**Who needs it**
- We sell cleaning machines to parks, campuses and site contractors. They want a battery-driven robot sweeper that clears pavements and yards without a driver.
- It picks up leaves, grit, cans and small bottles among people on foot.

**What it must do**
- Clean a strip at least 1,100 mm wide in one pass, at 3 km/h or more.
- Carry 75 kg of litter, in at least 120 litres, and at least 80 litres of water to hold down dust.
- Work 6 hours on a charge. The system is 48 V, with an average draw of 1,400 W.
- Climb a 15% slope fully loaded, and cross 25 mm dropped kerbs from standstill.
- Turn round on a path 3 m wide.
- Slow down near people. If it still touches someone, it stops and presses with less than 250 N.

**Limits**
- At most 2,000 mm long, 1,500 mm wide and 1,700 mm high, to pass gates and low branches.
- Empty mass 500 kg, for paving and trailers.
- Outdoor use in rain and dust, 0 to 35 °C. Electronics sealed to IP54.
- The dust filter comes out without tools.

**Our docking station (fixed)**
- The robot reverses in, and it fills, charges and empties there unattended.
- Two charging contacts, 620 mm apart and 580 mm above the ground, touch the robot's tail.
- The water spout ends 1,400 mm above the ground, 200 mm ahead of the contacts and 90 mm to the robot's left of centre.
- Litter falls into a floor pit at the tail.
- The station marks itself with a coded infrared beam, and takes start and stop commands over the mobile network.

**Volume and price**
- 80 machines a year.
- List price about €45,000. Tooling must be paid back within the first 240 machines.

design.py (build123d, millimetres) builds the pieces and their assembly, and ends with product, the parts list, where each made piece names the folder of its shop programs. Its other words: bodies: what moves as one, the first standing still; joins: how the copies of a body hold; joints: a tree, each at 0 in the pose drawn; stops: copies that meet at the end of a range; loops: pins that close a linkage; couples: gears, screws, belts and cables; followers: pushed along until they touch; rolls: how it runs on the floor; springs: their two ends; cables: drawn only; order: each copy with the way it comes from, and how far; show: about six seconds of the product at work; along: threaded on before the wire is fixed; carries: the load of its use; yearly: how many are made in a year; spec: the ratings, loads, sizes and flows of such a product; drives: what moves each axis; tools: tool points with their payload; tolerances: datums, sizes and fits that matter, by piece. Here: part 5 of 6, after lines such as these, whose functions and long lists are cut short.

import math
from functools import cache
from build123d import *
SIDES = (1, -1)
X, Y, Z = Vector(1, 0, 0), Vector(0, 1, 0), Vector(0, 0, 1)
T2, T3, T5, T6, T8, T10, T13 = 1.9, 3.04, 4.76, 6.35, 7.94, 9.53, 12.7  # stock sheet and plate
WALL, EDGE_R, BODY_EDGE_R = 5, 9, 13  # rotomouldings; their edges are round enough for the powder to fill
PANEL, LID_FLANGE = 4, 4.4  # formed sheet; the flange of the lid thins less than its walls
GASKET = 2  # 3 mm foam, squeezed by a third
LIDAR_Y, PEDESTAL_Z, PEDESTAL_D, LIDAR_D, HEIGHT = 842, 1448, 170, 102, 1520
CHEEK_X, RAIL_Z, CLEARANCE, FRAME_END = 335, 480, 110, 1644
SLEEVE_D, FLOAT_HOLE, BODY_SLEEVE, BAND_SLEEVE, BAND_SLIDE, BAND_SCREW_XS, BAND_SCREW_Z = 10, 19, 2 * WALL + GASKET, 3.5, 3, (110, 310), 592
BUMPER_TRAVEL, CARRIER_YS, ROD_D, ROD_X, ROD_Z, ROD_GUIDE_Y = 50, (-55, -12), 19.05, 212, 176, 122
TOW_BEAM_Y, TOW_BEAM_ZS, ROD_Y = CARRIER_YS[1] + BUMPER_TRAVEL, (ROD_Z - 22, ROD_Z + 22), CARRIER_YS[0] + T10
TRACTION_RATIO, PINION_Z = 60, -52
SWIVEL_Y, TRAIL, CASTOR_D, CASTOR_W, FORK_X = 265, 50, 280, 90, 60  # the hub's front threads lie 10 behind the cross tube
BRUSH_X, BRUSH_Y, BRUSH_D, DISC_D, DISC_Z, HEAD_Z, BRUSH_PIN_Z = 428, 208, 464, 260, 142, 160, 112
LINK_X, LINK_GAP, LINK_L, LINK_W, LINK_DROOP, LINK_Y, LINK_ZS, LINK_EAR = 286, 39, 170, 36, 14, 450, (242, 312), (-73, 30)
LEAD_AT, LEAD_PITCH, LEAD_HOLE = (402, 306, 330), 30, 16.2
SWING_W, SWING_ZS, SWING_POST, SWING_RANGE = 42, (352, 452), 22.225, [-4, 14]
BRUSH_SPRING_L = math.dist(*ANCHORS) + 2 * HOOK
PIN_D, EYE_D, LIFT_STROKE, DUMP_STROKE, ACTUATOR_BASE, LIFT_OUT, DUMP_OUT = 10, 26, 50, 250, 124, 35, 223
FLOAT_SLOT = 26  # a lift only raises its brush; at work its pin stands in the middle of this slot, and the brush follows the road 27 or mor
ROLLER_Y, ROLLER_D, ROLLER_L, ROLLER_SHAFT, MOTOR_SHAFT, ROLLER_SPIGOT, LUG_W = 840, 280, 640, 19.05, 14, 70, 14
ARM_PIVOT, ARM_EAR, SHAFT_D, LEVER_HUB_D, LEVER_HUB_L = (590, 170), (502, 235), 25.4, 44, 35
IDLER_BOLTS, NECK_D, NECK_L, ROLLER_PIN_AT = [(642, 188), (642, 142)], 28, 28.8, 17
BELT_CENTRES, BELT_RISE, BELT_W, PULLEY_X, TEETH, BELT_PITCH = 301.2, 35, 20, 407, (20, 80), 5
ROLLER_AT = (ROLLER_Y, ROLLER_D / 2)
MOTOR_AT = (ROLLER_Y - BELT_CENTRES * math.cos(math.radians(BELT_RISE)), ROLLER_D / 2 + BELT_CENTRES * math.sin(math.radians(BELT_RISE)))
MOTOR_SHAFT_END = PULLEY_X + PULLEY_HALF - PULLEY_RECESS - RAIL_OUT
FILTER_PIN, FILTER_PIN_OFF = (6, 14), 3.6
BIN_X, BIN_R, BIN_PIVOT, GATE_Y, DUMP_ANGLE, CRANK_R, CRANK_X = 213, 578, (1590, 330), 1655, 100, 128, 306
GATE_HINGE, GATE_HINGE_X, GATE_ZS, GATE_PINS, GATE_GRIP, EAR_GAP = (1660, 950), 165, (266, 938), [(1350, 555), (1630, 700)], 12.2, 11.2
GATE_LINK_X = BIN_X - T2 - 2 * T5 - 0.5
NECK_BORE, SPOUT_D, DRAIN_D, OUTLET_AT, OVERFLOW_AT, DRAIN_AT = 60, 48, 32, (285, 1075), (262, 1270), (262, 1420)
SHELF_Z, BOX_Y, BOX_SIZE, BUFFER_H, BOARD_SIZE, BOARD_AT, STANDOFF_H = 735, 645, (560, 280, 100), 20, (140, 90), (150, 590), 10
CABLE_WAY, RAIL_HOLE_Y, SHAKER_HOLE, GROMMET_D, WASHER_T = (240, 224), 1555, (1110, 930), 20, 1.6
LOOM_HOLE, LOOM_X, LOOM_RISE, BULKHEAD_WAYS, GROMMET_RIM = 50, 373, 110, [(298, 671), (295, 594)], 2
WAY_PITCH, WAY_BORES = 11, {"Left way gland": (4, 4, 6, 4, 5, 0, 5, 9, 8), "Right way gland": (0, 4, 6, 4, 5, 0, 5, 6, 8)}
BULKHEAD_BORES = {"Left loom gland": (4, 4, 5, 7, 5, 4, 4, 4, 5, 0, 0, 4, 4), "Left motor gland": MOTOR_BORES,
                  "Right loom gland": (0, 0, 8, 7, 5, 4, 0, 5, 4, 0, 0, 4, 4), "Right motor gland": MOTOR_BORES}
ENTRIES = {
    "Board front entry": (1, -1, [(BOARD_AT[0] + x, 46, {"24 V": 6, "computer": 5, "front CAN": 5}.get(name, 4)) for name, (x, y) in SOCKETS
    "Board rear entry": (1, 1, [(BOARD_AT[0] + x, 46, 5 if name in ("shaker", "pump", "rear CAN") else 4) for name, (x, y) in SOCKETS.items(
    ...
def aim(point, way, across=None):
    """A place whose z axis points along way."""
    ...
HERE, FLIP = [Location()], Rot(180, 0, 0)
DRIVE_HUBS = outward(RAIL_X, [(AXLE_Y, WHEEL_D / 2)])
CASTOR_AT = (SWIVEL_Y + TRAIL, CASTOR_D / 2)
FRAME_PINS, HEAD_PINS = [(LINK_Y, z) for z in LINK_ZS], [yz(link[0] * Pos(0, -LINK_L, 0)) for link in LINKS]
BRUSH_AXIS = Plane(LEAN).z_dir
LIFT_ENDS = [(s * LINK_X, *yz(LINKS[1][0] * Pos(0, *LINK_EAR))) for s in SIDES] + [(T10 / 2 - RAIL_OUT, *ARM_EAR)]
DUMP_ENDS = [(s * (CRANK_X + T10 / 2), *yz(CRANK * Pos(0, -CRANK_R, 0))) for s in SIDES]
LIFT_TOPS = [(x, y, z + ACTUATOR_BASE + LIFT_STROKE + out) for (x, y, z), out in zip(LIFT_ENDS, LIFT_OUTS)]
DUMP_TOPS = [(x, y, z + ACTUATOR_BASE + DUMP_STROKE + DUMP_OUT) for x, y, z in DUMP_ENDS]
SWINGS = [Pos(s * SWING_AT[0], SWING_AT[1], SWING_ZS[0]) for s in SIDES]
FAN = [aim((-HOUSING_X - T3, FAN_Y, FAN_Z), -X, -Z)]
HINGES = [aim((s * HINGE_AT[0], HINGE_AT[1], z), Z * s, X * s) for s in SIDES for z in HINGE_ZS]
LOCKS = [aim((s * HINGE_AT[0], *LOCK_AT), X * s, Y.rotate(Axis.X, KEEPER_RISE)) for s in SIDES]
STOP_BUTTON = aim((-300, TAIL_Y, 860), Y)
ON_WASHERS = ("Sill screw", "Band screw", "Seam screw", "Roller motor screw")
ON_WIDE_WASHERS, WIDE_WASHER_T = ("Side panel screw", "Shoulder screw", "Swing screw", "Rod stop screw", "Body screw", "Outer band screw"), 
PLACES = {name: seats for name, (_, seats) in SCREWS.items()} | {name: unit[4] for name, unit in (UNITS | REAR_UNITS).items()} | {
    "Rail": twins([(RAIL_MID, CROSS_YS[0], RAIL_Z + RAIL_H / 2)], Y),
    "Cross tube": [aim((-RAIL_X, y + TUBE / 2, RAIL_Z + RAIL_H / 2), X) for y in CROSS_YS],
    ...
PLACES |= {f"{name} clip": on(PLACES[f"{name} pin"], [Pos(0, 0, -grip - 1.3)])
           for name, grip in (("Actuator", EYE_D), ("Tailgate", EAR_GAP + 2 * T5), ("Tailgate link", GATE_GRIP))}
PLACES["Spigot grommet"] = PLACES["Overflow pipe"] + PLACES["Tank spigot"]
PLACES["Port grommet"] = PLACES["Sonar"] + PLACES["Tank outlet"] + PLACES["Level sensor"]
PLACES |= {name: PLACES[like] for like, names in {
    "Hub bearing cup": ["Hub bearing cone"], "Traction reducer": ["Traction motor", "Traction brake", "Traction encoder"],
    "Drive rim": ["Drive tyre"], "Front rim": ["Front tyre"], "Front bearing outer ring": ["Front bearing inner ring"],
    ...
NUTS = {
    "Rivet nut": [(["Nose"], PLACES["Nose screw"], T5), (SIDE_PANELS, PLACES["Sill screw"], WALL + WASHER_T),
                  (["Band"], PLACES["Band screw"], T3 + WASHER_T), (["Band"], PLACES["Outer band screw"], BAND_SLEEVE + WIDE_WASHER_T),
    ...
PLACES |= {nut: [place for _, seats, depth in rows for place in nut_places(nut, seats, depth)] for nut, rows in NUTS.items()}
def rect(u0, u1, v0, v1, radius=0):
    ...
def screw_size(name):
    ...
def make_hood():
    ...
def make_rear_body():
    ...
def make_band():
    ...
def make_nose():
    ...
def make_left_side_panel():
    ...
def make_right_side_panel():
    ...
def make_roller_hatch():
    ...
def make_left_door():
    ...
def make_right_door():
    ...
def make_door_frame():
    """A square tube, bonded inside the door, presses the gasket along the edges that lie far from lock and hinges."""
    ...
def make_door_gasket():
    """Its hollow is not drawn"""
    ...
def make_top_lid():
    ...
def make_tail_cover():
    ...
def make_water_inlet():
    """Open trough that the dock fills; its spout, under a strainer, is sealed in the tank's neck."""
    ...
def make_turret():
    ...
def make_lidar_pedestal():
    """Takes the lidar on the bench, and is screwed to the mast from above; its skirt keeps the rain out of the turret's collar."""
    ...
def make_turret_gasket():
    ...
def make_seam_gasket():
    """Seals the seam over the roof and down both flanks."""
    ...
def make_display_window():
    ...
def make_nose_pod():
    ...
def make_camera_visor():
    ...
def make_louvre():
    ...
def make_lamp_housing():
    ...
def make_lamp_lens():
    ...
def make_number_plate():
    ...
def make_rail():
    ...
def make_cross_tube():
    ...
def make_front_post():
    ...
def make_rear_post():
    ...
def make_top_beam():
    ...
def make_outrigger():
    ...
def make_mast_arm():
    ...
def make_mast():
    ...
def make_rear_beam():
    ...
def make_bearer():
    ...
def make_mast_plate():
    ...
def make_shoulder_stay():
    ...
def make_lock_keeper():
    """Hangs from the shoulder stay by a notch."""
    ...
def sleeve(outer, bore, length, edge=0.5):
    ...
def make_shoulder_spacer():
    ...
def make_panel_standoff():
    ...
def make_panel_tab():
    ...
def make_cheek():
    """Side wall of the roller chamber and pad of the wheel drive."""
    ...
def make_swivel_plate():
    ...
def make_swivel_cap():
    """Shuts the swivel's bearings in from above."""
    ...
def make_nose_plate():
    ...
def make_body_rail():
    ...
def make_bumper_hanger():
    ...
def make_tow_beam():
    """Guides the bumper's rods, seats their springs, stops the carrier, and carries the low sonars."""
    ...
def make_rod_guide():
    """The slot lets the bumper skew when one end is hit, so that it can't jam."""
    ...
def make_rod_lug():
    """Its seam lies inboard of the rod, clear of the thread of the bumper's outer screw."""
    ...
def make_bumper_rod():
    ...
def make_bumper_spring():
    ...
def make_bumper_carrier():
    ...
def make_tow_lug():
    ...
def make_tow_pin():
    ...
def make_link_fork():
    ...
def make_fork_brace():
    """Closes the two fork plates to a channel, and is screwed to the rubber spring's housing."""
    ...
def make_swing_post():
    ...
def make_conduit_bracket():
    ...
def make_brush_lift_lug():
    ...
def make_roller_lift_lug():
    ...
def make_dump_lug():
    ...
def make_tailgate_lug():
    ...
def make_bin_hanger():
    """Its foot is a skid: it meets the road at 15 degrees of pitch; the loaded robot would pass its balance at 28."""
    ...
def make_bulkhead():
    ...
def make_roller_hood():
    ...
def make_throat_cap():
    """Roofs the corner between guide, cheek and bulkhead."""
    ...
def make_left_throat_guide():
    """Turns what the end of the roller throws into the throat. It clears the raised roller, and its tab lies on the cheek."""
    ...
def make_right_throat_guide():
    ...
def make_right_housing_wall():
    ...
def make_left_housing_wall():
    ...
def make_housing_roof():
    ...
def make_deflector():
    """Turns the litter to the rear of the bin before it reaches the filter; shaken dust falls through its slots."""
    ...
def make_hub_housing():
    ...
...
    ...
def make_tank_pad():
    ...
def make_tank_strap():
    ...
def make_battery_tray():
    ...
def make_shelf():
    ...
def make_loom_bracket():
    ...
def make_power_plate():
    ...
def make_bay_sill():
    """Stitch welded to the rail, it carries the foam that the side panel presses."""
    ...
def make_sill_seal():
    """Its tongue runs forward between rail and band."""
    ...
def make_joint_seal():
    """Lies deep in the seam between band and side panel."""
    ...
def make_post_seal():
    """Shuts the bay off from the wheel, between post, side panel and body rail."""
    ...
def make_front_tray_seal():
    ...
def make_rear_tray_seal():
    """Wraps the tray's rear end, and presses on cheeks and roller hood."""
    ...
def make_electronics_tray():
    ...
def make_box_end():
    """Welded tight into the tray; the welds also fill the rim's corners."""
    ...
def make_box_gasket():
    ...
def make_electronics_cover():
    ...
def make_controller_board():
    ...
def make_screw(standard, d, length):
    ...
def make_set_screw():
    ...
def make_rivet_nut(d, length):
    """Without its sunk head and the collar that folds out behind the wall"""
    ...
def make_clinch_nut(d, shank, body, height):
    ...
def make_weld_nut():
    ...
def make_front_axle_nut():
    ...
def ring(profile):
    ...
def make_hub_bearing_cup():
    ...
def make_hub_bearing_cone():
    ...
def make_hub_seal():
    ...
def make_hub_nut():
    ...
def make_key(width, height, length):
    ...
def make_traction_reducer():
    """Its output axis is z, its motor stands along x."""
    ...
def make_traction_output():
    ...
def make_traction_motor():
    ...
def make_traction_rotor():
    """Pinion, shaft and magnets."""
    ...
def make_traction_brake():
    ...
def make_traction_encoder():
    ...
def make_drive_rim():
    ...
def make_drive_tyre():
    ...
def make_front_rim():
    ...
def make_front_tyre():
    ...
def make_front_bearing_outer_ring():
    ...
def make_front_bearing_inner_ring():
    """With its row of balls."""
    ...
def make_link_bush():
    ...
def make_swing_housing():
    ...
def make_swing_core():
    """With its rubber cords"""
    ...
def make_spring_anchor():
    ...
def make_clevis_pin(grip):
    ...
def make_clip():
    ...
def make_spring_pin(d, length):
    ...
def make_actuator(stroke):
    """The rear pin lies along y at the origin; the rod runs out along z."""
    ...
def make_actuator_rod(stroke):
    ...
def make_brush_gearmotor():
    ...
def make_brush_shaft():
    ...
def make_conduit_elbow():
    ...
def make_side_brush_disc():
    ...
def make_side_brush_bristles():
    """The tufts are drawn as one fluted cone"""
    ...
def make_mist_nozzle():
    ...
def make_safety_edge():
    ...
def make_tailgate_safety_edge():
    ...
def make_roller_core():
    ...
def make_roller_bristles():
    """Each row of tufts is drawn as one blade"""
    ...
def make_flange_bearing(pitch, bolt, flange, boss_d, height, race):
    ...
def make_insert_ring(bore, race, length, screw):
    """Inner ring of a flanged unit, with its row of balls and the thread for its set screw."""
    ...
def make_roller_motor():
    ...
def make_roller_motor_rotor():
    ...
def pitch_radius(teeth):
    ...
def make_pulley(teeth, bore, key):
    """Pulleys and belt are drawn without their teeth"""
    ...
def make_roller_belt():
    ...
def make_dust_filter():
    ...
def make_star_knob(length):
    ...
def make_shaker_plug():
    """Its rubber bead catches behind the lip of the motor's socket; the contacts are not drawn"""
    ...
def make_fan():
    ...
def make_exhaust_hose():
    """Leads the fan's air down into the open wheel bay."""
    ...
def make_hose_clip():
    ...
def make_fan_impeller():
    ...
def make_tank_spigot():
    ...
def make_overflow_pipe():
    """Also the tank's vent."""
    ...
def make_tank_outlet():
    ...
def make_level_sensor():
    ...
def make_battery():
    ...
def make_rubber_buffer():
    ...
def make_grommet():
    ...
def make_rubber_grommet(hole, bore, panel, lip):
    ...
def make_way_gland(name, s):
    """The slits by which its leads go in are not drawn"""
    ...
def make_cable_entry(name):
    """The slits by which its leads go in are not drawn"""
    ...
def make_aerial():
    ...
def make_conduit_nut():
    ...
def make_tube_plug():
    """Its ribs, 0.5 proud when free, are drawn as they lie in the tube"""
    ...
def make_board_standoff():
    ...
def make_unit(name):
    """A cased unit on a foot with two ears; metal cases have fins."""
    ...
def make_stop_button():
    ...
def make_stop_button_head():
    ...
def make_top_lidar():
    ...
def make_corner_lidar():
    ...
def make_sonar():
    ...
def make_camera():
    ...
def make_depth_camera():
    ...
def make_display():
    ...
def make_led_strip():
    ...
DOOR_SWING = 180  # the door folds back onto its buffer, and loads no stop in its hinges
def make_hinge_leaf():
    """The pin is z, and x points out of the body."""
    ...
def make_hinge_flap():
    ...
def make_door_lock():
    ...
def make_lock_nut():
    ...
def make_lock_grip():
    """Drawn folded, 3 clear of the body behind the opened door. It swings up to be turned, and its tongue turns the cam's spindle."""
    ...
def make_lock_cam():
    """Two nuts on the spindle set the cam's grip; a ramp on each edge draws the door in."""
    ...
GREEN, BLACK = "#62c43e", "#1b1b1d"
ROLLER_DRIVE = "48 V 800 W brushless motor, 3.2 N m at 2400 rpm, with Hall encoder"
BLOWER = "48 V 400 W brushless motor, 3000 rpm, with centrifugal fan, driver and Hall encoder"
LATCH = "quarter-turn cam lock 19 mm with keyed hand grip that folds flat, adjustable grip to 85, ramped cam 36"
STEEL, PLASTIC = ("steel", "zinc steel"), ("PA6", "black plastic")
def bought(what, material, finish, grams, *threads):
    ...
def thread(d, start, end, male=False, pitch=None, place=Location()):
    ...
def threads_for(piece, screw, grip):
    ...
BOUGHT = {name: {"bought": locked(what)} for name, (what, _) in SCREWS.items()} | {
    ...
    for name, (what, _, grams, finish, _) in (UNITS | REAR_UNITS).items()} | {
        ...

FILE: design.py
    "Loom grommet": bought("rubber grommet for a 50 mm hole, 50 x 42, 5 mm panel", "rubber EPDM", "black rubber", 8) | {"flexible": True},
    "Hose grommet": bought("rubber grommet for a 16 mm hole, 16 x 6, 3 mm panel", "rubber EPDM", "black rubber", 2) | {"flexible": True},
    **{name: bought("split multi-cable grommet IP54 for a 50 mm hole, 3 mm panel", "rubber EPDM", "black rubber", 16) | {"flexible": True} for name in WAY_BORES},
    **{name: bought("split multi-cable grommet IP54 for a 50 mm hole, 5 mm panel", "rubber EPDM", "black rubber", 20) | {"flexible": True} for name in BULKHEAD_BORES},
    **{name: bought("split snap-in cable entry plate IP54 for a cut-out 204 x 48, with breather", "rubber EPDM", "black rubber", 100) for name in ENTRIES},
    "Aerial": bought("self-adhesive 4G puck aerial 46 x 15 for a metal ground, with 3 mm coaxial lead and SMA plug", "ABS", "black plastic", 35),
    "Conduit nut": bought("gland lock nut M16 x 1.5", *PLASTIC, 1.3, thread(16, 0, 5, pitch=1.5)),
    "Tube plug": bought("ribbed plug for round tube 28.6 x 2", "LDPE", "black plastic", 3),
    "Roller motor": bought(ROLLER_DRIVE, "aluminium", "black paint", 4300, *threads_for("Roller motor", "Roller motor screw", T10)),
    "Roller motor rotor": bought(ROLLER_DRIVE, "steel", "bright steel", 2400, thread(5, MOTOR_SHAFT_END, MOTOR_SHAFT_END - 14)),
    "Motor pulley": bought("timing pulley HTD 5M, 20 teeth, bore 14, keyway", *STEEL, 110),
    "Roller pulley": bought("timing pulley HTD 5M, 80 teeth, bore 3/4 inch, keyway", "aluminium", "aluminium", 800,
                            thread(6, pitch_radius(TEETH[1]), ROLLER_SHAFT / 2, place=aim((0, 0, 0), Y))),
    "Roller belt": bought("timing belt HTD 5M, 20 wide, 860 long", "rubber CR", "black rubber", 65),
    "Dust filter": bought("pleated polyester panel filter 340 x 210 x 70, 3 m2", "PP", "white plastic", 1400),
    "Shaker plug": bought("field-wired two-pole rubber cable plug with retaining bead, IP67", "rubber EPDM", "black rubber", 15) | {"flexible": True},
    **{name: bought("star knob screw M6 x 16", "steel", "black plastic", 15, thread(6, 0, -16, True)) for name in ("Filter knob", "Cover knob")},
    "Fan": bought(BLOWER, "aluminium", "grey paint", 5200, *threads_for("Fan", "Fan screw", T3)),
    "Fan impeller": bought(BLOWER, "aluminium", "aluminium", 650),
    "Tank outlet": bought("barbed push-in tank fitting, 16 mm stem, for hose of 10 bore", *PLASTIC, 14),
    "Level sensor": bought("barbed push-in water level switch, 16 mm stem", *PLASTIC, 30),
    "Battery": bought("lithium iron phosphate battery 48 V 200 Ah in a steel case, with BMS protection and thermistors", "steel", "#27415f paint", 90000),
    "Rubber buffer": bought("rubber buffer 25 x 20, M6 stud and nut", "rubber NR and steel", "black rubber", 24,
                            thread(6, 0, -8, True), thread(6, BUFFER_H, BUFFER_H - 11)),
    "Board standoff": bought("hexagon standoff M3 x 10, male and female", "brass", "nickel", 2, thread(3, 0, -5, True), thread(3, STANDOFF_H, STANDOFF_H - 7)),
    "Stop button": bought("emergency stop button, 40 mm head, twist release, 2 NC, on a flange", "PA6", "yellow plastic", 60),
    "Stop button head": bought("emergency stop button, 40 mm head, twist release, 2 NC, on a flange", "PA6", "red plastic", 14),
    "Top lidar": bought("16-beam lidar 12 V 10 W, Ethernet", "aluminium", "aluminium", 800, *threads_for("Top lidar", "Lidar screw", WALL)),
    "Top lidar window": bought("16-beam lidar 12 V 10 W, Ethernet", "PC", "#12304a plastic", 40),
    "Corner lidar": bought("single-line safety lidar 24 V 4 W, two-channel field outputs, Ethernet", "aluminium", "black paint", 190),
    "Corner lidar window": bought("single-line safety lidar 24 V 4 W, two-channel field outputs, Ethernet", "PC", "#17465e plastic", 20),
    "Sonar": bought("barbed push-in ultrasonic range sensor 5 V", *PLASTIC, 12),
    "Camera": bought("sealed barrel camera, 20 mm, coaxial link", "aluminium", "black paint", 18),
    "Depth camera": bought("stereo depth camera, locking USB", "aluminium", "black paint", 70),
    "Display": bought("bar LCD display 12 V 8 W, 11 inch", "aluminium", "black paint", 520),
    "LED strip": bought("self-adhesive LED strip 24 V 6 W, white", "silicone", "white plastic", 20),
    "Hinge leaf": bought("door hinge 90 mm", "stainless steel", f"{GREEN} paint", 70),
    "Hinge flap": bought("door hinge 90 mm", "stainless steel", f"{GREEN} paint", 60),
    "Door lock": bought(LATCH, "zinc", "black paint", 20, thread(19, 0, -11.9, True, 1)),
    "Lock cam": bought(LATCH, *STEEL, 130),
    "Lock grip": bought(LATCH, "zinc", "black paint", 26),
    "Door gasket": bought("self-adhesive hollow EPDM sponge seal 11 x 4.5, 40 N/m at 3", "rubber EPDM", "black rubber", 35),
    "Lock nut": bought("thin nut M19 x 1", *STEEL, 4, thread(19, -PANEL, -PANEL - 3, pitch=1)),
}
BOUGHT |= {"Arm bearing": BOUGHT["Bin bearing"], "Arm bearing ring": BOUGHT["Bin bearing ring"], "Shaker mount": BOUGHT["Rubber buffer"],
           "Filter stop": BOUGHT["Rubber buffer"], "Frame elbow": BOUGHT["Conduit elbow"]}
BOUGHT |= {name: BOUGHT[name] | {"finish": "zinc steel"} for name in ("Louvre screw", "Bumper screw", "Lamp screw")}


def copies(name, shape):
    return [place * shape for place in PLACES.get(name, HERE)]


def screws(name):
    return copies(name, make_screw(*screw_size(name)))


def units(name):
    return copies(name, make_unit(name))


if __name__ == "__main__":
    assembly = Compound(children=[
        *copies("Hood", make_hood()),  # Hood
        *copies("Rear body", make_rear_body()),  # Rear body
        *copies("Band", make_band()),  # Band
        *copies("Nose", make_nose()),  # Nose
        *copies("Left side panel", make_left_side_panel()),  # Left side panel
        *copies("Right side panel", make_right_side_panel()),  # Right side panel
        *copies("Roller hatch", make_roller_hatch()),  # Roller hatch
        *copies("Water tank", make_water_tank()),  # Water tank
        *copies("Left door", make_left_door()),  # Left door
        *copies("Right door", make_right_door()),  # Right door
        *copies("Top lid", make_top_lid()),  # Top lid
        *copies("Tail cover", make_tail_cover()),  # Tail cover
        *copies("Turret", make_turret()),  # Turret
        *copies("Nose pod", make_nose_pod()),  # Nose pod
        *copies("Camera visor", make_camera_visor()),  # Camera visor
        *copies("Louvre", make_louvre()),  # Louvre
        *copies("Water inlet", make_water_inlet()),  # Water inlet
        *copies("Lamp housing", make_lamp_housing()),  # Lamp housing
        *copies("Display window", make_display_window()),  # Display window
        *copies("Lamp lens", make_lamp_lens()),  # Lamp lens
        *copies("Number plate", make_number_plate()),  # Number plate
        *copies("Electronics tray", make_electronics_tray()),  # Electronics tray
        *copies("Electronics cover", make_electronics_cover()),  # Electronics cover
        *copies("Rear tray seal", make_rear_tray_seal()),  # Rear tray seal
        *copies("Front tray seal", make_front_tray_seal()),  # Front tray seal
        *copies("Post seal", make_post_seal()),  # Post seal
        *copies("Joint seal", make_joint_seal()),  # Joint seal
        *copies("Sill seal", make_sill_seal()),  # Sill seal
        *copies("Bay sill", make_bay_sill()),  # Bay sill
        *copies("Box gasket", make_box_gasket()),  # Box gasket
        *copies("Box end", make_box_end()),  # Box end
        *copies("Rail", make_rail()),  # Rail
        *copies("Cross tube", make_cross_tube()),  # Cross tube
        *copies("Swivel plate", make_swivel_plate()),  # Swivel plate
        *copies("Cheek", make_cheek()),  # Cheek
        *copies("Bulkhead", make_bulkhead()),  # Bulkhead
        *copies("Roller hood", make_roller_hood()),  # Roller hood
        *copies("Housing roof", make_housing_roof()),  # Housing roof
        *copies("Bin hanger", make_bin_hanger()),  # Bin hanger
        *copies("Outrigger", make_outrigger()),  # Outrigger
        *copies("Front post", make_front_post()),  # Front post
        *copies("Rear post", make_rear_post()),  # Rear post
        *copies("Rear beam", make_rear_beam()),  # Rear beam
        *copies("Bearer", make_bearer()),  # Bearer
        *copies("Top beam", make_top_beam()),  # Top beam
        *copies("Mast arm", make_mast_arm()),  # Mast arm
        *copies("Mast", make_mast()),  # Mast
        *copies("Mast plate", make_mast_plate()),  # Mast plate
        *copies("Shoulder stay", make_shoulder_stay()),  # Shoulder stay
        *copies("Lock keeper", make_lock_keeper()),  # Lock keeper
        *copies("Body rail", make_body_rail()),  # Body rail
        *copies("Dump lug", make_dump_lug()),  # Dump lug
        *copies("Nose plate", make_nose_plate()),  # Nose plate
        *copies("Bumper hanger", make_bumper_hanger()),  # Bumper hanger
        *copies("Bumper carrier", make_bumper_carrier()),  # Bumper carrier
        *copies("Tow lug", make_tow_lug()),  # Tow lug
        *copies("Tow pin", make_tow_pin()),  # Tow pin
        *copies("Link fork", make_link_fork()),  # Link fork
        *copies("Brush lift lug", make_brush_lift_lug()),  # Brush lift lug
        *copies("Roller lift lug", make_roller_lift_lug()),  # Roller lift lug
        *copies("Panel tab", make_panel_tab()),  # Panel tab
        *copies("Panel standoff", make_panel_standoff()),  # Panel standoff
        *copies("Left housing wall", make_left_housing_wall()),  # Left housing wall
        *copies("Right housing wall", make_right_housing_wall()),  # Right housing wall
        *copies("Swivel cap", make_swivel_cap()),  # Swivel cap
        *copies("Fork brace", make_fork_brace()),  # Fork brace
        *copies("Tailgate lug", make_tailgate_lug()),  # Tailgate lug
        *copies("Left throat guide", make_left_throat_guide()),  # Left throat guide
        *copies("Right throat guide", make_right_throat_guide()),  # Right throat guide
        *copies("Loom bracket", make_loom_bracket()),  # Loom bracket
        *copies("Housing sill", make_housing_sill()),  # Housing sill
        *copies("Fork crown", make_fork_crown()),  # Fork crown
        *copies("Fork leg", make_fork_leg()),  # Fork leg
        *copies("Head plate", make_head_plate()),  # Head plate
        *copies("Head upright", make_head_upright()),  # Head upright
        *copies("Head guard", make_head_guard()),  # Head guard
        *copies("Bumper bar", make_bumper_bar()),  # Bumper bar
        *copies("Bumper plate", make_bumper_plate()),  # Bumper plate
        *copies("Drive arm", make_drive_arm()),  # Drive arm
        *copies("Idler arm", make_idler_arm()),  # Idler arm
        *copies("Lever hub", make_lever_hub()),  # Lever hub
        *copies("Dump crank", make_dump_crank()),  # Dump crank
        *copies("Tank deck", make_tank_deck()),  # Tank deck
        *copies("Tank guide", make_tank_guide()),  # Tank guide
        *copies("Battery tray", make_battery_tray()),  # Battery tray
        *copies("Shelf", make_shelf()),  # Shelf
        *copies("Belt guard", make_belt_guard()),  # Belt guard
        *copies("Guard plate", make_guard_plate()),  # Guard plate
        *copies("Guard gasket", make_guard_gasket()),  # Guard gasket
        *copies("Lower guard plate", make_lower_guard_plate()),  # Lower guard plate
        *copies("Lower link", make_lower_link()),  # Lower link
        *copies("Upper link", make_upper_link()),  # Upper link
        *copies("Link boss", make_link_boss()),  # Link boss
        *copies("Chamber door", make_chamber_door()),  # Chamber door
        *copies("Skirt strip", make_skirt_strip()),  # Skirt strip
        *copies("Flap strip", make_flap_strip()),  # Flap strip
        *copies("Shaker frame", make_shaker_frame()),  # Shaker frame
        *copies("Power plate", make_power_plate()),  # Power plate
        *copies("Wheel spacer", make_wheel_spacer()),  # Wheel spacer
        *copies("Bearing spacer", make_bearing_spacer()),  # Bearing spacer
        *copies("Shoulder spacer", make_shoulder_spacer()),  # Shoulder spacer
        *copies("Hub housing", make_hub_housing()),  # Hub housing
        *copies("Drive axle", make_drive_axle()),  # Drive axle
        *copies("Kingpin", make_kingpin()),  # Kingpin
        *copies("Roller hub", make_roller_hub()),  # Roller hub
        *copies("Brush flange", make_brush_flange()),  # Brush flange
        *copies("Bin side", make_bin_side()),  # Bin side
        *copies("Bin floor", make_bin_floor()),  # Bin floor
        *copies("Bin boss", make_bin_boss()),  # Bin boss
        *copies("Bin doubler", make_bin_doubler()),  # Bin doubler
        *copies("Bin shaft", make_bin_shaft()),  # Bin shaft
        *copies("Arm shaft", make_arm_shaft()),  # Arm shaft
        *copies("Tank strap", make_tank_strap()),  # Tank strap
        *copies("Tailgate", make_tailgate()),  # Tailgate
        *copies("Tailgate rib", make_tailgate_rib()),  # Tailgate rib
        *copies("Tailgate ear", make_tailgate_ear()),  # Tailgate ear
        *copies("Tailgate link", make_tailgate_link()),  # Tailgate link
        *copies("Side skirt", make_side_skirt()),  # Side skirt
        *copies("Flap", make_flap()),  # Flap
        *copies("Front flap", make_front_flap()),  # Front flap
        *copies("Tank pad", make_tank_pad()),  # Tank pad
        *copies("Door gasket", make_door_gasket()),  # Door gasket
        *copies("Bin gasket", make_bin_gasket()),  # Bin gasket
        *copies("Bin floor seal", make_bin_floor_seal()),  # Bin floor seal
        *copies("Bin wiper", make_bin_wiper()),  # Bin wiper
        *copies("Controller board", make_controller_board()),  # Controller board
        *copies("Lidar pedestal", make_lidar_pedestal()),  # Lidar pedestal
        *copies("Turret gasket", make_turret_gasket()),  # Turret gasket
        *copies("Seam gasket", make_seam_gasket()),  # Seam gasket
        *copies("Door frame", make_door_frame()),  # Door frame
        *copies("Tow beam", make_tow_beam()),  # Tow beam
        *copies("Rod guide", make_rod_guide()),  # Rod guide
        *copies("Rod lug", make_rod_lug()),  # Rod lug
        *copies("Bumper rod", make_bumper_rod()),  # Bumper rod
        *copies("Bumper spring", make_bumper_spring()),  # Bumper spring
        *copies("Swing post", make_swing_post()),  # Swing post
        *copies("Conduit bracket", make_conduit_bracket()),  # Conduit bracket
        *copies("Brush spring", make_brush_spring()),  # Brush spring
        *copies("Throat cap", make_throat_cap()),  # Throat cap
        *copies("Deflector", make_deflector()),  # Deflector
        *copies("Roller shaft", make_roller_shaft()),  # Roller shaft
        *copies("Lift lever", make_lift_lever()),  # Lift lever
        *copies("Bin tie", make_bin_tie()),  # Bin tie
        *copies("Filter post", make_filter_post()),  # Filter post
        *copies("Filter gasket", make_filter_gasket()),  # Filter gasket
        *copies("Filter cover", make_filter_cover()),  # Filter cover
        *copies("Cover gasket", make_cover_gasket()),  # Cover gasket
        *screws("Rod screw"),  # Rod screw
        *screws("Rod stop screw"),  # Rod stop screw
        *screws("Swing screw"),  # Swing screw
        *screws("Brace screw"),  # Brace screw
        *screws("Idler screw"),  # Idler screw
        *screws("Guard screw"),  # Guard screw
        *screws("Shaft end screw"),  # Shaft end screw
        *screws("Arm bearing bolt"),  # Arm bearing bolt
        *screws("Seam screw"),  # Seam screw
        *screws("Pedestal screw"),  # Pedestal screw
        *screws("Hub screw"),  # Hub screw
        *screws("Swivel screw"),  # Swivel screw
        *screws("Wheel bolt"),  # Wheel bolt
        *screws("Fork bolt"),  # Fork bolt
        *screws("Brush motor screw"),  # Brush motor screw
        *screws("Brush screw"),  # Brush screw
        *screws("Bumper screw"),  # Bumper screw
        *screws("Hatch screw"),  # Hatch screw
        *screws("Chamber screw"),  # Chamber screw
        *screws("Skirt screw"),  # Skirt screw
        *screws("Front flap screw"),  # Front flap screw
        *screws("Flap screw"),  # Flap screw
        *screws("Roller bearing screw"),  # Roller bearing screw
        *screws("Roller motor screw"),  # Roller motor screw
        *screws("Bin bearing bolt"),  # Bin bearing bolt
        *screws("Tail cover screw"),  # Tail cover screw
        *screws("Fan screw"),  # Fan screw
        *screws("Deck screw"),  # Deck screw
        *screws("Strap screw"),  # Strap screw
        *screws("Tray screw"),  # Tray screw
        *screws("Battery screw"),  # Battery screw
        *screws("Power plate screw"),  # Power plate screw
        *screws("Buffer screw"),  # Buffer screw
        *screws("Cover screw"),  # Cover screw
        *screws("Board screw"),  # Board screw
        *screws("Unit screw"),  # Unit screw
        *screws("Rear unit screw"),  # Rear unit screw
        *screws("Stop button screw"),  # Stop button screw
        *screws("Nose screw"),  # Nose screw
        *screws("Band screw"),  # Band screw
        *screws("Outer band screw"),  # Outer band screw
        *screws("Side panel screw"),  # Side panel screw
        *screws("Sill screw"),  # Sill screw
        *screws("Body screw"),  # Body screw
        *screws("Shoulder screw"),  # Shoulder screw
        *screws("Corner lidar screw"),  # Corner lidar screw
        *screws("Number plate screw"),  # Number plate screw
        *screws("Louvre screw"),  # Louvre screw
        *screws("Lamp screw"),  # Lamp screw
        *screws("Pod screw"),  # Pod screw
        *screws("Visor screw"),  # Visor screw
        *screws("Turret screw"),  # Turret screw
        *screws("Lidar screw"),  # Lidar screw
        *screws("Hinge screw"),  # Hinge screw
        *screws("Lid screw"),  # Lid screw
        *screws("Funnel screw"),  # Funnel screw
        *units("Isolator"),  # Isolator
        *units("Main fuse"),  # Main fuse
        *units("Auxiliary fuse"),  # Auxiliary fuse
        *units("Branch fuses"),  # Branch fuses
        *units("Charge fuse"),  # Charge fuse
        *units("Charge relay"),  # Charge relay
        *units("Contactor"),  # Contactor
        *units("Fuse box"),  # Fuse box
        *units("Safety relay"),  # Safety relay
        *units("Converter 24 V"),  # Converter 24 V
        *units("Converter 12 V"),  # Converter 12 V
        *units("Brush driver"),  # Brush driver
        *units("Actuator driver"),  # Actuator driver
        *units("Horn"),  # Horn
        *units("Traction driver"),  # Traction driver
        *units("Roller driver"),  # Roller driver
        *units("Navigation computer"),  # Navigation computer
        *units("Ethernet switch"),  # Ethernet switch
        *units("Router"),  # Router
        *copies("Aerial", make_aerial()),  # Aerial
        *units("Inertial unit"),  # Inertial unit
        *units("Water pump"),  # Water pump
        *units("Water valve"),  # Water valve
        *units("Shaker motor"),  # Shaker motor
        *units("Brake chopper"),  # Brake chopper
        *units("Brake release"),  # Brake release
        *units("Drain cock"),  # Drain cock
        *units("Tail sonar"),  # Tail sonar
        *units("Dock receiver"),  # Dock receiver
        *units("Low sonar"),  # Low sonar
        *units("Start panel"),  # Start panel
        *units("Corner sonar"),  # Corner sonar
        *units("Door buffer"),  # Door buffer
        *units("Tail lamp"),  # Tail lamp
        *units("Charging contact"),  # Charging contact
        *units("Warning light"),  # Warning light
        *units("Rear cameras"),  # Rear cameras
        *copies("Rivet nut", make_rivet_nut(6, 16)),  # Rivet nut
        *copies("Small rivet nut", make_rivet_nut(4, 13)),  # Small rivet nut
        *copies("Clinch nut", make_clinch_nut(6, 8.7, 11, 4)),  # Clinch nut
        *copies("Small clinch nut", make_clinch_nut(5, 6.4, 8.7, 2)),  # Small clinch nut
        *copies("Weld nut", make_weld_nut()),  # Weld nut

        *copies("Hub bearing cup", make_hub_bearing_cup()),  # Hub bearing cup
        *copies("Hub bearing cone", make_hub_bearing_cone()),  # Hub bearing cone
        *copies("Hub seal", make_hub_seal()),  # Hub seal
        *copies("Hub nut", make_hub_nut()),  # Hub nut
        *copies("Axle key", make_key(8, 7, 56)),  # Axle key
        *copies("Pulley key", make_key(6, 6, 20)),  # Pulley key
        *copies("Traction reducer", make_traction_reducer()),  # Traction reducer
        *copies("Traction output", make_traction_output()),  # Traction output
        *copies("Traction motor", make_traction_motor()),  # Traction motor
        *copies("Traction rotor", make_traction_rotor()),  # Traction rotor
        *copies("Traction brake", make_traction_brake()),  # Traction brake
        *copies("Traction encoder", make_traction_encoder()),  # Traction encoder
        *copies("Drive rim", make_drive_rim()),  # Drive rim
        *copies("Drive tyre", make_drive_tyre()),  # Drive tyre
        *copies("Front rim", make_front_rim()),  # Front rim
        *copies("Front tyre", make_front_tyre()),  # Front tyre
        *copies("Front bearing outer ring", make_front_bearing_outer_ring()),  # Front bearing outer ring
        *copies("Front bearing inner ring", make_front_bearing_inner_ring()),  # Front bearing inner ring
        *copies("Front axle", make_screw("ISO4762", 20, 160)),  # Front axle
        *copies("Front axle nut", make_front_axle_nut()),  # Front axle nut
        *copies("Link bush", make_link_bush()),  # Link bush
        *copies("Link pin", make_clevis_pin(LINK_GAP + 2 * T5)),  # Link pin
        *copies("Actuator pin", make_clevis_pin(EYE_D)),  # Actuator pin
        *copies("Tailgate pin", make_clevis_pin(EAR_GAP + 2 * T5)),  # Tailgate pin
        *copies("Tailgate link pin", make_clevis_pin(GATE_GRIP)),  # Tailgate link pin
        *copies("Link clip", make_clip()),  # Link clip
        *copies("Actuator clip", make_clip()),  # Actuator clip
        *copies("Tailgate clip", make_clip()),  # Tailgate clip
        *copies("Tailgate link clip", make_clip()),  # Tailgate link clip
        *copies("Brush pin", make_spring_pin(6, 40)),  # Brush pin
        *copies("Lever pin", make_spring_pin(8, 45)),  # Lever pin
        *copies("Lift actuator", make_actuator(LIFT_STROKE)),  # Lift actuator
        *copies("Lift rod", make_actuator_rod(LIFT_STROKE)),  # Lift rod
        *copies("Dump actuator", make_actuator(DUMP_STROKE)),  # Dump actuator
        *copies("Dump rod", make_actuator_rod(DUMP_STROKE)),  # Dump rod
        *copies("Brush gearmotor", make_brush_gearmotor()),  # Brush gearmotor
        *copies("Brush shaft", make_brush_shaft()),  # Brush shaft
        *copies("Conduit elbow", make_conduit_elbow()),  # Conduit elbow
        *copies("Frame elbow", make_conduit_elbow()),  # Frame elbow
        *copies("Conduit nut", make_conduit_nut()),  # Conduit nut
        *copies("Side brush disc", make_side_brush_disc()),  # Side brush disc
        *copies("Side brush bristles", make_side_brush_bristles()),  # Side brush bristles
        *copies("Mist nozzle", make_mist_nozzle()),  # Mist nozzle
        *copies("Safety edge", make_safety_edge()),  # Safety edge
        *copies("Tailgate safety edge", make_tailgate_safety_edge()),  # Tailgate safety edge
        *copies("Roller core", make_roller_core()),  # Roller core
        *copies("Roller bristles", make_roller_bristles()),  # Roller bristles
        *copies("Roller bearing", make_flange_bearing(90, 12, 12, 55, 25.5, 28.2)),  # Roller bearing
        *copies("Roller bearing ring", make_insert_ring(ROLLER_SHAFT, 28.2, 33.3, 29)),  # Roller bearing ring
        *copies("Bin bearing", make_flange_bearing(99, 16, 14, 63, 27, 34)),  # Bin bearing
        *copies("Bin bearing ring", make_insert_ring(SHAFT_D, 34, 35.7, 31)),  # Bin bearing ring
        *copies("Set screw", make_set_screw()),  # Set screw
        *copies("Pulley screw", make_set_screw()),  # Pulley screw
        *copies("Swing housing", make_swing_housing()),  # Swing housing
        *copies("Swing core", make_swing_core()),  # Swing core
        *copies("Spring anchor", make_spring_anchor()),  # Spring anchor
        *copies("Exhaust hose", make_exhaust_hose()),  # Exhaust hose
        *copies("Hose clip", make_hose_clip()),  # Hose clip
        *copies("Overflow pipe", make_overflow_pipe()),  # Overflow pipe
        *copies("Tank spigot", make_tank_spigot()),  # Tank spigot
        *copies("Roller pin", make_spring_pin(6, NECK_D)),  # Roller pin
        *copies("Arm bearing", make_flange_bearing(99, 16, 14, 63, 27, 34)),  # Arm bearing
        *copies("Arm bearing ring", make_insert_ring(SHAFT_D, 34, 35.7, 31)),  # Arm bearing ring
        *copies("Arm bearing washer", ring(rect(6.5, 12, 0, 2.5))),  # Arm bearing washer
        *copies("Arm set screw", make_set_screw()),  # Arm set screw
        *copies("Wide washer", ring(rect(3.3, 12.5, 0, WIDE_WASHER_T))),  # Wide washer
        *copies("Shaft end washer", ring(rect(2.65, 10, 0, 1.2))),  # Shaft end washer
        *copies("Cover spacer", ring(rect(3.2, 6, 0, GASKET))),  # Cover spacer
        *copies("Box spacer", ring(rect(2.65, 5, 0, GASKET))),  # Box spacer
        *copies("Band sleeve", sleeve(SLEEVE_D, 6.4, BAND_SLEEVE, 0.3)),  # Band sleeve
        *copies("Body sleeve", sleeve(SLEEVE_D, 6.4, BODY_SLEEVE, 0.3)),  # Body sleeve
        *copies("Filter knob", make_star_knob(16)),  # Filter knob
        *copies("Filter stop", make_rubber_buffer()),  # Filter stop
        *copies("Filter pin", make_spring_pin(*FILTER_PIN)),  # Filter pin
        *copies("Shaker plug", make_shaker_plug()),  # Shaker plug
        *copies("Cover knob", make_star_knob(16)),  # Cover knob
        *copies("Shaker mount", make_rubber_buffer()),  # Shaker mount
        *copies("Neck grommet", make_rubber_grommet(NECK_BORE, SPOUT_D - 2, WALL, 1)),  # Neck grommet
        *copies("Spigot grommet", make_rubber_grommet(DRAIN_D, DRAIN_D - 5, WALL, 1)),  # Spigot grommet
        *copies("Washer", ring(rect(3.2, 6, 0, WASHER_T))),  # Washer
        *copies("Grommet", make_grommet()),  # Grommet
        *copies("Brush washer", ring(rect(4.2, 8, 0, WASHER_T))),  # Brush washer
        *copies("Roller bearing washer", ring(rect(5.25, 10, 0, 2))),  # Roller bearing washer
        *copies("Bin bearing washer", ring(rect(6.5, 12, 0, 2.5))),  # Bin bearing washer
        *copies("Shaker grommet", make_rubber_grommet(12, 5, T3, 1)),  # Shaker grommet
        *copies("Port grommet", make_rubber_grommet(GROMMET_D, 15, WALL, 1)),  # Port grommet
        *copies("Loom grommet", make_rubber_grommet(LOOM_HOLE, 42, T5, 2.5)),  # Loom grommet
        *copies("Hose grommet", make_rubber_grommet(LEAD_HOLE, 6, T3, 0.8)),  # Hose grommet
        *copies("Board front entry", make_cable_entry("Board front entry")),  # Board front entry
        *copies("Board rear entry", make_cable_entry("Board rear entry")),  # Board rear entry
        *copies("Computer front entry", make_cable_entry("Computer front entry")),  # Computer front entry
        *copies("Computer rear entry", make_cable_entry("Computer rear entry")),  # Computer rear entry
        *copies("Left way gland", make_way_gland("Left way gland", 1)),  # Left way gland
        *copies("Right way gland", make_way_gland("Right way gland", -1)),  # Right way gland
        *copies("Left loom gland", make_way_gland("Left loom gland", 1)),  # Left loom gland
        *copies("Left motor gland", make_way_gland("Left motor gland", 1)),  # Left motor gland
        *copies("Right loom gland", make_way_gland("Right loom gland", -1)),  # Right loom gland
        *copies("Right motor gland", make_way_gland("Right motor gland", -1)),  # Right motor gland
        *copies("Tube plug", make_tube_plug()),  # Tube plug
        *copies("Roller motor", make_roller_motor()),  # Roller motor
        *copies("Roller motor rotor", make_roller_motor_rotor()),  # Roller motor rotor
        *copies("Motor pulley", make_pulley(TEETH[0], MOTOR_SHAFT, 5)),  # Motor pulley
        *copies("Roller pulley", make_pulley(TEETH[1], ROLLER_SHAFT, 6)),  # Roller pulley
        *copies("Roller belt", make_roller_belt()),  # Roller belt
        *copies("Dust filter", make_dust_filter()),  # Dust filter
        *copies("Fan", make_fan()),  # Fan
        *copies("Fan impeller", make_fan_impeller()),  # Fan impeller
        *copies("Tank outlet", make_tank_outlet()),  # Tank outlet
        *copies("Level sensor", make_level_sensor()),  # Level sensor
        *copies("Battery", make_battery()),  # Battery
        *copies("Rubber buffer", make_rubber_buffer()),  # Rubber buffer
        *copies("Board standoff", make_board_standoff()),  # Board standoff
        *copies("Stop button", make_stop_button()),  # Stop button
        *copies("Stop button head", make_stop_button_head()),  # Stop button head
        *copies("Top lidar", make_top_lidar()),  # Top lidar
        *copies("Top lidar window", ring(rect(LIDAR_D / 2 - 4, LIDAR_D / 2 - 0.5, 14, HEIGHT - PEDESTAL_Z - 7))),  # Top lidar window
        *copies("Corner lidar", make_corner_lidar()),  # Corner lidar
        *copies("Corner lidar window", ring(rect(27, 30, 8, 46))),  # Corner lidar window
        *copies("Sonar", make_sonar()),  # Sonar
        *copies("Camera", make_camera()),  # Camera
        *copies("Depth camera", make_depth_camera()),  # Depth camera
        *copies("Display", make_display()),  # Display
        *copies("LED strip", make_led_strip()),  # LED strip
        *copies("Hinge leaf", make_hinge_leaf()),  # Hinge leaf
        *copies("Hinge flap", make_hinge_flap()),  # Hinge flap
        *copies("Door lock", make_door_lock()),  # Door lock
        *copies("Lock cam", make_lock_cam()),  # Lock cam
        *copies("Lock grip", make_lock_grip()),  # Lock grip
        *copies("Lock nut", make_lock_nut()),  # Lock nut
    ])


# ---------------------------------------------------------------- How it goes together and moves

def every(*names):
    """The copies of these pieces; a name with a number stands for itself."""
    return [c for n in names for c in ([n] if n[-1].isdigit() or n[0] == "@" else [f"{n}-{k + 1}" for k in range(len(PLACES.get(n, HERE)))])]


def share(k, count, *names):
    """The k-th of count equal shares of each piece's copies."""
    return [c for n in names for size in [len(every(n)) // count] for c in every(n)[k * size:(k + 1) * size]]


def washers(*screws):
    pairs = zip(every("Washer", "Wide washer"), every(*ON_WASHERS, *ON_WIDE_WASHERS))
    return [washer for washer, screw in pairs if screw in every(*screws)]


def place_of(copy):
    name, _, number = copy.rpartition("-")
    return PLACES.get(name, HERE)[int(number) - 1]


def join(how, *pairs):
    """Joins each copy of a piece to its own copy of the other."""
    lists = [[every(n) if isinstance(n, str) else n for n in names] for names in pairs]
    return [[a[k * len(a) // n], b[k * len(b) // n], how] for a, b in lists for n in [max(len(a), len(b))] for k in range(n)]


def put(way, travel, *names):
    """One step for each name, or for each list of names."""
    return [{"put": every(*([n] if isinstance(n, str) else n)), "from": list(way), "travel": travel} for n in names]


def from_sides(travel, *names):
    return [step for n in names for k, s in enumerate(SIDES) for step in put(X * s, travel, share(k, 2, *([n] if isinstance(n, str) else n)))]


def along(travel, *names, axis=Z):
    """Each copy comes in along its own axis."""
    steps = []
    for name in names:
        ways = {}
        for copy in every(*([name] if isinstance(name, str) else name)):
            way = (place_of(copy) * Pos(axis)).position - place_of(copy).position
            ways.setdefault(tuple(round(v, 5) + 0 for v in way), []).append(copy)
        steps += [{"put": group, "from": list(way), "travel": travel} for way, group in ways.items()]
    return steps


def lead_in(names, *moves):
    """A way of several straight moves, from the place outward."""
    return [{"put": every(*names), "path": [list(move) for move in moves]}]


def screw_in(*names):
    return [s for n in names for s in along(screw_size(n if isinstance(n, str) else n[0].rpartition("-")[0])[2] + 3, n)]


def group(name, first, *steps):
    return [{"group": name, "steps": [{"put": every(*([first] if isinstance(first, str) else first))}, *(s for some in steps for s in some)]}]


def nut_joins(nut, how):
    left = iter(every(nut))
    return join(how, *(([next(left) for _ in seats], every(*hosts)) for hosts, seats, _ in NUTS[nut]))


NUT_JOINS = [*nut_joins("Rivet nut", "crimp"), *nut_joins("Small rivet nut", "crimp"), *nut_joins("Clinch nut", "press"),
             *nut_joins("Small clinch nut", "press"), *nut_joins("Weld nut", "weld")]


def nuts_of(*hosts):
    """The steps that set the nuts of these pieces."""
    return along(20, [nut for nut, host, _ in NUT_JOINS if host in every(*hosts)])


def with_nuts(way, travel, *names):
    """Each copy gets its nuts on the bench, and then goes in."""
    return [step for copy in every(*names) for step in group(f"{copy} with nuts", copy, nuts_of(copy)) + put(way, travel, f"@{copy} with nuts")]


def hinge(name, base, moves, at, axis=X, span=None, **more):
    return {"name": name, "type": "hinge", "on": base, "moves": moves, "at": list(at), "axis": list(axis)} | ({"range": span} if span else {}) | more


def drive(joint, fixed, moving, rated, peak, speed, brake=False):
    return {"joint": joint, "by": [fixed, moving], "rated": rated, "peak": peak, "speed": speed, "brake": brake}


HANDS = ("left", "right")
# The lifts raise the side brushes by 75 and the roller by 70; for sweeping they run 13 past zero, to the middle of their slots.
# The driver keeps the two dump actuators in step by their Hall encoders. It runs the last 30 of the stroke at half speed, at which the gate's foot stops
# within 3 of its safety edge's 10, and ends by its count with the gasket squeezed and 27 of stroke to spare.
BRUSH_STROKE, ROLLER_STROKE, FLOAT_STROKE, BIN_STROKE = 32, 27, FLOAT_SLOT / 2, 196
WALLS, GUIDES = every("Left housing wall", "Right housing wall"), every("Left throat guide", "Right throat guide")
# Name, housing, rod, top pin, rod pin, their clevis pins, the body that it moves, stroke used
ACTUATORS = [(f"{hand} brush lift", f"Lift actuator-{k + 1}", f"Lift rod-{k + 1}", LIFT_TOPS[k], LIFT_ENDS[k], k + 1, f"{hand} upper link", BRUSH_STROKE)
             for k, hand in enumerate(HANDS)]
ACTUATORS += [("roller lift", "Lift actuator-3", "Lift rod-3", LIFT_TOPS[2], LIFT_ENDS[2], 3, "roller arms", ROLLER_STROKE)]
ACTUATORS += [(f"{hand} dump", f"Dump actuator-{k + 1}", f"Dump rod-{k + 1}", DUMP_TOPS[k], DUMP_ENDS[k], k + 4, "bin", BIN_STROKE) for k, hand in enumerate(HANDS)]

bodies = {
    "frame": ["Rail-1"],
    "fork": every("Kingpin", "Fork crown", "Fork leg", "Fork bolt", "Front axle", "Front axle nut", "Wheel spacer", "Bearing spacer", "Front bearing inner ring")
    + share(2, 3, "Hub bearing cone", "Hub nut"),
    "front wheel": every("Front rim", "Front tyre", "Front bearing outer ring"),
    "bumper": every("Bumper bar", "Bumper plate", "Safety edge", "Tube plug", "Bumper screw", "Bumper carrier", "Rod lug", "Rod screw", "Bumper rod", "Rod stop screw")
    + washers("Rod stop screw"),
    "roller arms": every("Lift lever", "Idler screw", "Arm bearing ring", "Arm set screw",
                         "Drive arm", "Idler arm", "Arm shaft", "Roller bearing", "Roller bearing screw", "Roller motor", "Roller motor screw", "Roller belt",
                         "Roller bearing washer", "Belt guard", "Guard gasket", "Guard screw", "Guard plate", "Lower guard plate")
    + share(0, 2, "Lever hub", "Lever pin") + washers("Roller motor screw"),
    "roller": every("Roller core", "Roller bristles", "Roller hub", "Roller bearing ring", "Roller pulley", "Pulley key", "Pulley screw", "Roller shaft", "Roller pin")
    + share(0, 2, "Set screw"),
    "roller rotor": every("Roller motor rotor", "Motor pulley", "Shaft end washer", "Shaft end screw"),
    "bin": every("Bin floor", "Bin side", "Bin boss", "Bin doubler", "Bin shaft", "Bin tie", "Bin bearing ring", "Dump crank")
    + share(1, 2, "Lever hub", "Lever pin", "Set screw") + share(0, 2, "Tailgate link pin", "Tailgate link clip"),
    "tailgate": every("Tailgate", "Tailgate rib", "Tailgate ear", "Tailgate pin", "Tailgate clip", "Bin gasket", "Tail cover", "Tail cover screw",
                      "Tailgate safety edge")
    + share(1, 2, "Tailgate link pin", "Tailgate link clip"),
    "impeller": every("Fan impeller"),
    "stop button": every("Stop button head"),
}
joints = [
    hinge("swivel", "frame", "fork", (0, SWIVEL_Y, RAIL_Z - 50), Z),
    hinge("front wheel", "fork", "front wheel", (0, *CASTOR_AT)),
    hinge("roller arms", "frame", "roller arms", (0, *ARM_PIVOT)),
    hinge("roller", "roller arms", "roller", (0, *ROLLER_AT), -X),
    hinge("roller motor", "roller arms", "roller rotor", (PULLEY_X, *MOTOR_AT), -X),
    hinge("bin", "frame", "bin", (0, *BIN_PIVOT), -X),
    hinge("tailgate", "frame", "tailgate", (0, *GATE_HINGE)),
    hinge("fan", "frame", "impeller", FAN[0].position, X),
    {"name": "bumper", "type": "slide", "on": "frame", "moves": "bumper", "at": [ROD_X, TOW_BEAM_Y, ROD_Z], "axis": list(Y), "range": [0, BUMPER_TRAVEL]},
    {"name": "stop button", "type": "slide", "on": "frame", "moves": "stop button", "at": list(STOP_BUTTON.position), "axis": list(-Y), "range": [0, 5]},
]
drives = [drive("roller motor", "Roller motor-1", "Roller motor rotor-1", 3.2, 6.4, 14400), drive("fan", "Fan-1", "Fan impeller-1", 1.25, 2, 18000)]
couples = [{"follows": "roller", "drive": "roller motor", "between": ["Roller pulley-1", "Motor pulley-1"], "belt": "Roller belt-1"}]
stops = [{"joint": "bumper", "at": 0, "between": [washers("Rod stop screw")[0], "Rod guide-1"]},
         {"joint": "bumper", "at": BUMPER_TRAVEL, "between": ["Bumper carrier-1", "Tow beam-1"]}]
loops, springs, followers = [], [], []
for k, (hand, s) in enumerate(zip(HANDS, SIDES)):
    bodies |= {
        f"{hand} wheel": share(k, 2, "Drive axle", "Axle key", "Traction output", "Drive rim", "Drive tyre", "Wheel bolt") + share(k, 3, "Hub bearing cone",
                "Hub nut"),
        f"{hand} rotor": share(k, 2, "Traction rotor"),
        f"{hand} swing": share(k, 2, "Swing housing", "Fork brace", "Brace screw", "Link fork", "Brush lift lug")
        + share(2 * k, 4, "Link pin", "Link clip", "Spring anchor"),
        f"{hand} upper link": share(k, 2, "Upper link") + share(2 * k + 1, 4, "Link boss", "Link bush"),
        f"{hand} lower link": share(k, 2, "Lower link") + share(2 * k, 4, "Link boss", "Link bush"),
        f"{hand} head": share(k, 2, "Head plate", "Head upright", "Head guard", "Brush gearmotor", "Brush motor screw", "Conduit elbow", "Mist nozzle")
        + share(2 * k + 1, 4, "Link pin", "Link clip", "Spring anchor"),
        f"{hand} brush": share(k, 2, "Brush shaft", "Brush flange", "Brush pin", "Brush screw", "Brush washer", "Side brush disc", "Side brush bristles"),
        f"{hand} door": every(f"{hand.title()} door") + share(k, 2, "Hinge flap", "Door lock", "Lock nut", "Door gasket", "Door frame"),
        f"{hand} lock": share(k, 2, "Lock cam", "Lock grip"),
        f"{hand} tailgate link": share(k, 2, "Tailgate link"),
    }
    joints += [
        hinge(f"{hand} wheel", "frame", f"{hand} wheel", DRIVE_HUBS[k].position),
        hinge(f"{hand} rotor", "frame", f"{hand} rotor", PLACES["Traction rotor"][k].position + Z * 100, Z * s),
        hinge(f"{hand} swing", "frame", f"{hand} swing", SWINGS[k].position + Z * 50, Z * -s, SWING_RANGE, holds_by=share(k, 2, "Swing core", "Swing housing")),
        hinge(f"{hand} upper link", f"{hand} swing", f"{hand} upper link", (s * LINK_X, *FRAME_PINS[1])),
        hinge(f"{hand} lower link", f"{hand} swing", f"{hand} lower link", (s * LINK_X, *FRAME_PINS[0])),
        hinge(f"{hand} head", f"{hand} upper link", f"{hand} head", (s * LINK_X, *HEAD_PINS[1])),
        hinge(f"{hand} brush", f"{hand} head", f"{hand} brush", (s * BRUSH_X, BRUSH_Y, HEAD_Z), BRUSH_AXIS * -s),
        hinge(f"{hand} door", "frame", f"{hand} door", HINGES[2 * k].position, Z * s, [0, DOOR_SWING], after={f"{hand} lock": 90}),
        hinge(f"{hand} lock", f"{hand} door", f"{hand} lock", LOCKS[k].position, -X, [0, 90], holds_by=share(k, 2, "Door lock", "Lock cam")),
        hinge(f"{hand} tailgate link", "bin", f"{hand} tailgate link", (s * (GATE_LINK_X + T5 / 2), *GATE_PINS[0])),
    ]
    loops.append({"between": [f"{hand} tailgate link", "tailgate"], "at": [s * (GATE_LINK_X + T5 / 2), *GATE_PINS[1]], "axis": list(X)})
    loops.append({"between": [f"{hand} lower link", f"{hand} head"], "at": [s * LINK_X, *HEAD_PINS[0]], "axis": list(X)})
    couples.append({"follows": f"{hand} rotor", "drive": f"{hand} wheel", "ratio": TRACTION_RATIO, "unit": True,
                    "between": share(k, 2, "Traction rotor", "Traction output")})
    stops.append({"joint": f"{hand} door", "at": DOOR_SWING, "between": [f"{hand.title()} door-1", f"Door buffer-{k + 1}"]})
    springs += [{"copy": f"Bumper spring-{k + 1}", "from": ["bumper", [s * ROD_X, ROD_Y, ROD_Z]], "to": ["frame", [s * ROD_X, TOW_BEAM_Y, ROD_Z]]},
                {"copy": f"Brush spring-{k + 1}", "from": [f"{hand} swing", list(PLACES["Brush spring"][k].position)],
                 "to": [f"{hand} head", list((PLACES["Brush spring"][k] * Pos(0, 0, BRUSH_SPRING_L)).position)]}]
    drives += [drive(f"{hand} wheel", *share(k, 2, "Traction motor", "Traction rotor"), 160, 320, 290, True),
               drive(f"{hand} brush", *share(k, 2, "Brush gearmotor", "Brush shaft"), 6, 8, 660)]
for name, housing, rod, top, end, pin, moved, stroke in ACTUATORS:
    bodies |= {f"{name} barrel": [housing, f"Actuator pin-{pin}", f"Actuator clip-{pin}"], f"{name} rod": [rod, f"Actuator pin-{pin + 5}", f"Actuator clip-{pin + 5}"]}
    joints += [hinge(f"{name} eye", name.replace("brush lift", "swing") if "brush" in name else "frame", f"{name} barrel", top),
               {"name": name, "type": "slide", "on": f"{name} barrel", "moves": f"{name} rod", "at": list(end), "axis": list(-Z if moved == "roller arms" else Z),
                "range": [0 if moved == "bin" else -FLOAT_STROKE, stroke]}]
    loops.append({"between": [f"{name} rod", moved], "at": list(end), "axis": list(X)})
    if moved != "bin":  # the brush's weight keeps the end of the slot on the pin, until the road takes it
        lever, way = ("Lift lever-1", Z) if moved == "roller arms" else (f"Upper link-{pin}", -Z)
        floats, slider = name.replace("lift", "float"), f"{name} pin"
        bodies[f"{name} rod"], bodies[slider] = [rod], bodies[f"{name} rod"][1:]
        joints.append({"name": floats, "type": "turn-slide", "on": moved, "moves": slider, "at": list(end), "axis": list(way), "about": list(X),
                       "range": {"slide": [0, FLOAT_SLOT - 1], "turn": [-30, 30]}})
        followers.append({"joint": f"{floats}.slide", "between": [bodies[slider][0], lever], "toward": -1})
        loops[-1]["between"][1] = slider
    force = 2000 if moved == "bin" else 1000
    drives.append(drive(name, housing, rod, force, force, 10, True))

joins = [
    # MIG fillet welds
    *join("weld", ("Cross tube-1", "Rail"), ("Cross tube-2", "Rail"), ("Swivel plate", "Cross tube"), ("Cheek", "Rail"), ("Bulkhead", "Cheek"),
          ("Roller hood", "Cheek"), ("Roller hood", "Bulkhead"), (WALLS, "Bulkhead"), ("Housing roof", WALLS), ("Deflector", WALLS),
          (GUIDES, "Cheek"), (GUIDES, "Bulkhead"), ("Swivel cap", "Swivel plate"), ("Fork brace", "Link fork"), ("Swing post", "Cross tube-2"),
          ("Housing sill", WALLS), ("Housing sill", "Bulkhead"), ("Throat cap", "Cheek"), ("Throat cap", "Bulkhead"), ("Filter post", "Housing roof"),
          ("Rod guide", "Bumper hanger"), ("Rod lug", "Bumper carrier"), (every("Guard plate", "Lower guard plate"), "Drive arm"),
          ("Tailgate lug", "Rear beam"), (share(0, 2, "Loom bracket"), "Battery tray"), (share(1, 2, "Loom bracket"), "Rail"),
          ("Bin hanger", WALLS), ("Outrigger", "Bin hanger"), ("Outrigger", "Rail"), ("Front post", "Rail"), ("Rear post", "Rail"),
          ("Rear beam", "Rear post"), ("Rear beam", WALLS), ("Bearer", "Front post"), ("Bearer", "Rear beam"), ("Top beam", "Front post"),
          ("Mast arm", "Top beam"), ("Mast", "Mast arm"), ("Mast plate", "Mast"), ("Shoulder stay", "Mast arm"), ("Body rail", "Front post"),
          ("Dump lug", "Rear beam"), ("Nose plate", "Cross tube-1"), ("Bumper hanger", "Swivel plate"), ("Tow beam", "Bumper hanger"),
          ("Tow lug", "Tow beam"), ("Tow pin", "Tow lug"), ("Bulkhead", "Front post"), ("Brush lift lug", "Fork brace"),
          ("Roller lift lug", "Rail-2"), ("Panel tab", "Rail"), (every("Panel standoff")[::3], "Rail"), (every("Panel standoff")[1::3], "Rail"),
          (every("Panel standoff")[2::3], "Panel tab"), ("Fork leg", "Fork crown"), ("Head upright", "Head plate"), ("Head guard", "Head plate"),
          ("Link boss", every("Lower link-1", "Upper link-1", "Lower link-2", "Upper link-2")),
          ("Lock keeper", "Shoulder stay"), ("Conduit bracket", "Rail"), ("Bay sill", "Rail"),
          ("Bumper plate", "Bumper bar"), ("Tank guide", "Tank deck"), ("Lever hub", every("Drive arm", "Lift lever", "Dump crank"))),
    # TIG welds
    *join("weld", ("Bin side", "Bin floor"), ("Bin boss", "Bin side"), ("Bin doubler", "Bin side"), ("Bin shaft", "Bin doubler"),
          ("Bin doubler", "Bin floor"), ("Bin tie", "Bin doubler"),
          ("Tailgate rib", "Tailgate"), ("Tailgate ear", "Tailgate"), ("Box end", "Electronics tray")),
    *join("press", ("Hub bearing cup", "Hub housing"), ("Hub seal", "Hub housing"), ("Front bearing outer ring", "Front rim"), ("Roller pin", "Roller hub-1"),
          ("Link bush", "Link boss"), ("Filter pin", "Shaker frame"), ("Brush pin", "Brush flange"), ("Lever pin", "Lever hub"),
          ("Tube plug", "Bumper bar"), ("Exhaust hose", "Fan"), ("Lock grip", "Lock cam")),
    *join("snap", ("Grommet", "Rail"), ("Shaker grommet", "Left housing wall"), (every("Port grommet")[:2], "Nose"),
          (every("Port grommet")[2:] + every("Spigot grommet", "Neck grommet"), "Water tank"), (every("Overflow pipe", "Tank spigot"), "Spigot grommet"),
          (every("Sonar", "Tank outlet", "Level sensor"), "Port grommet"), ("Loom grommet", "Loom bracket"), (every(*BULKHEAD_BORES), "Bulkhead"),
          ("Shaker plug", "Shaker motor"),
          ("Hose grommet", "Conduit bracket"), (every(*WAY_BORES), "Power plate"), *((name, f"Box end-{1 if t > 0 else 2}") for name, (_, t, _) in ENTRIES.items())),
    *join("clamp", ("Hose clip", "Exhaust hose")),
    *NUT_JOINS,
    # Elastic polyurethane for window, display, cameras, door frames and the sill's lip; structural acrylic for the hinge flaps; the rest is self-adhesive.
    # The bond lines are not drawn
    *join("glue", ("Display window", "Turret"), ("Display", "Display window"), (every("Camera")[:3], "Nose pod"), ("Camera-4", "Louvre"),
          ("Depth camera", every("Nose pod", "Camera visor")), ("LED strip", "Lamp housing"), ("Safety edge", "Bumper bar"), ("Bin gasket", "Tailgate"),
          ("Bin wiper", WALLS), ("Bin floor seal", "Housing sill"),
          ("Cover gasket", "Filter cover"), ("Cover spacer", "Filter cover"), ("Filter gasket", "Housing roof"),
          ("Turret gasket", "Turret"), ("Door frame", every("Left door", "Right door")),
          ("Tailgate safety edge", "Tailgate"), ("Guard gasket", "Belt guard"), ("Box gasket", "Electronics cover"), ("Aerial", "Electronics cover"),
          ("Sill seal", "Bay sill"), ("Joint seal", "Sill seal"), ("Post seal", "Front post"), ("Front tray seal", "Cross tube-2"), ("Rear tray seal", "Battery tray"),
          ("Tank pad", "Tank deck"), ("Hinge flap", every("Left door", "Right door")),
          ("Door gasket", every("Left door", "Right door"))),
]
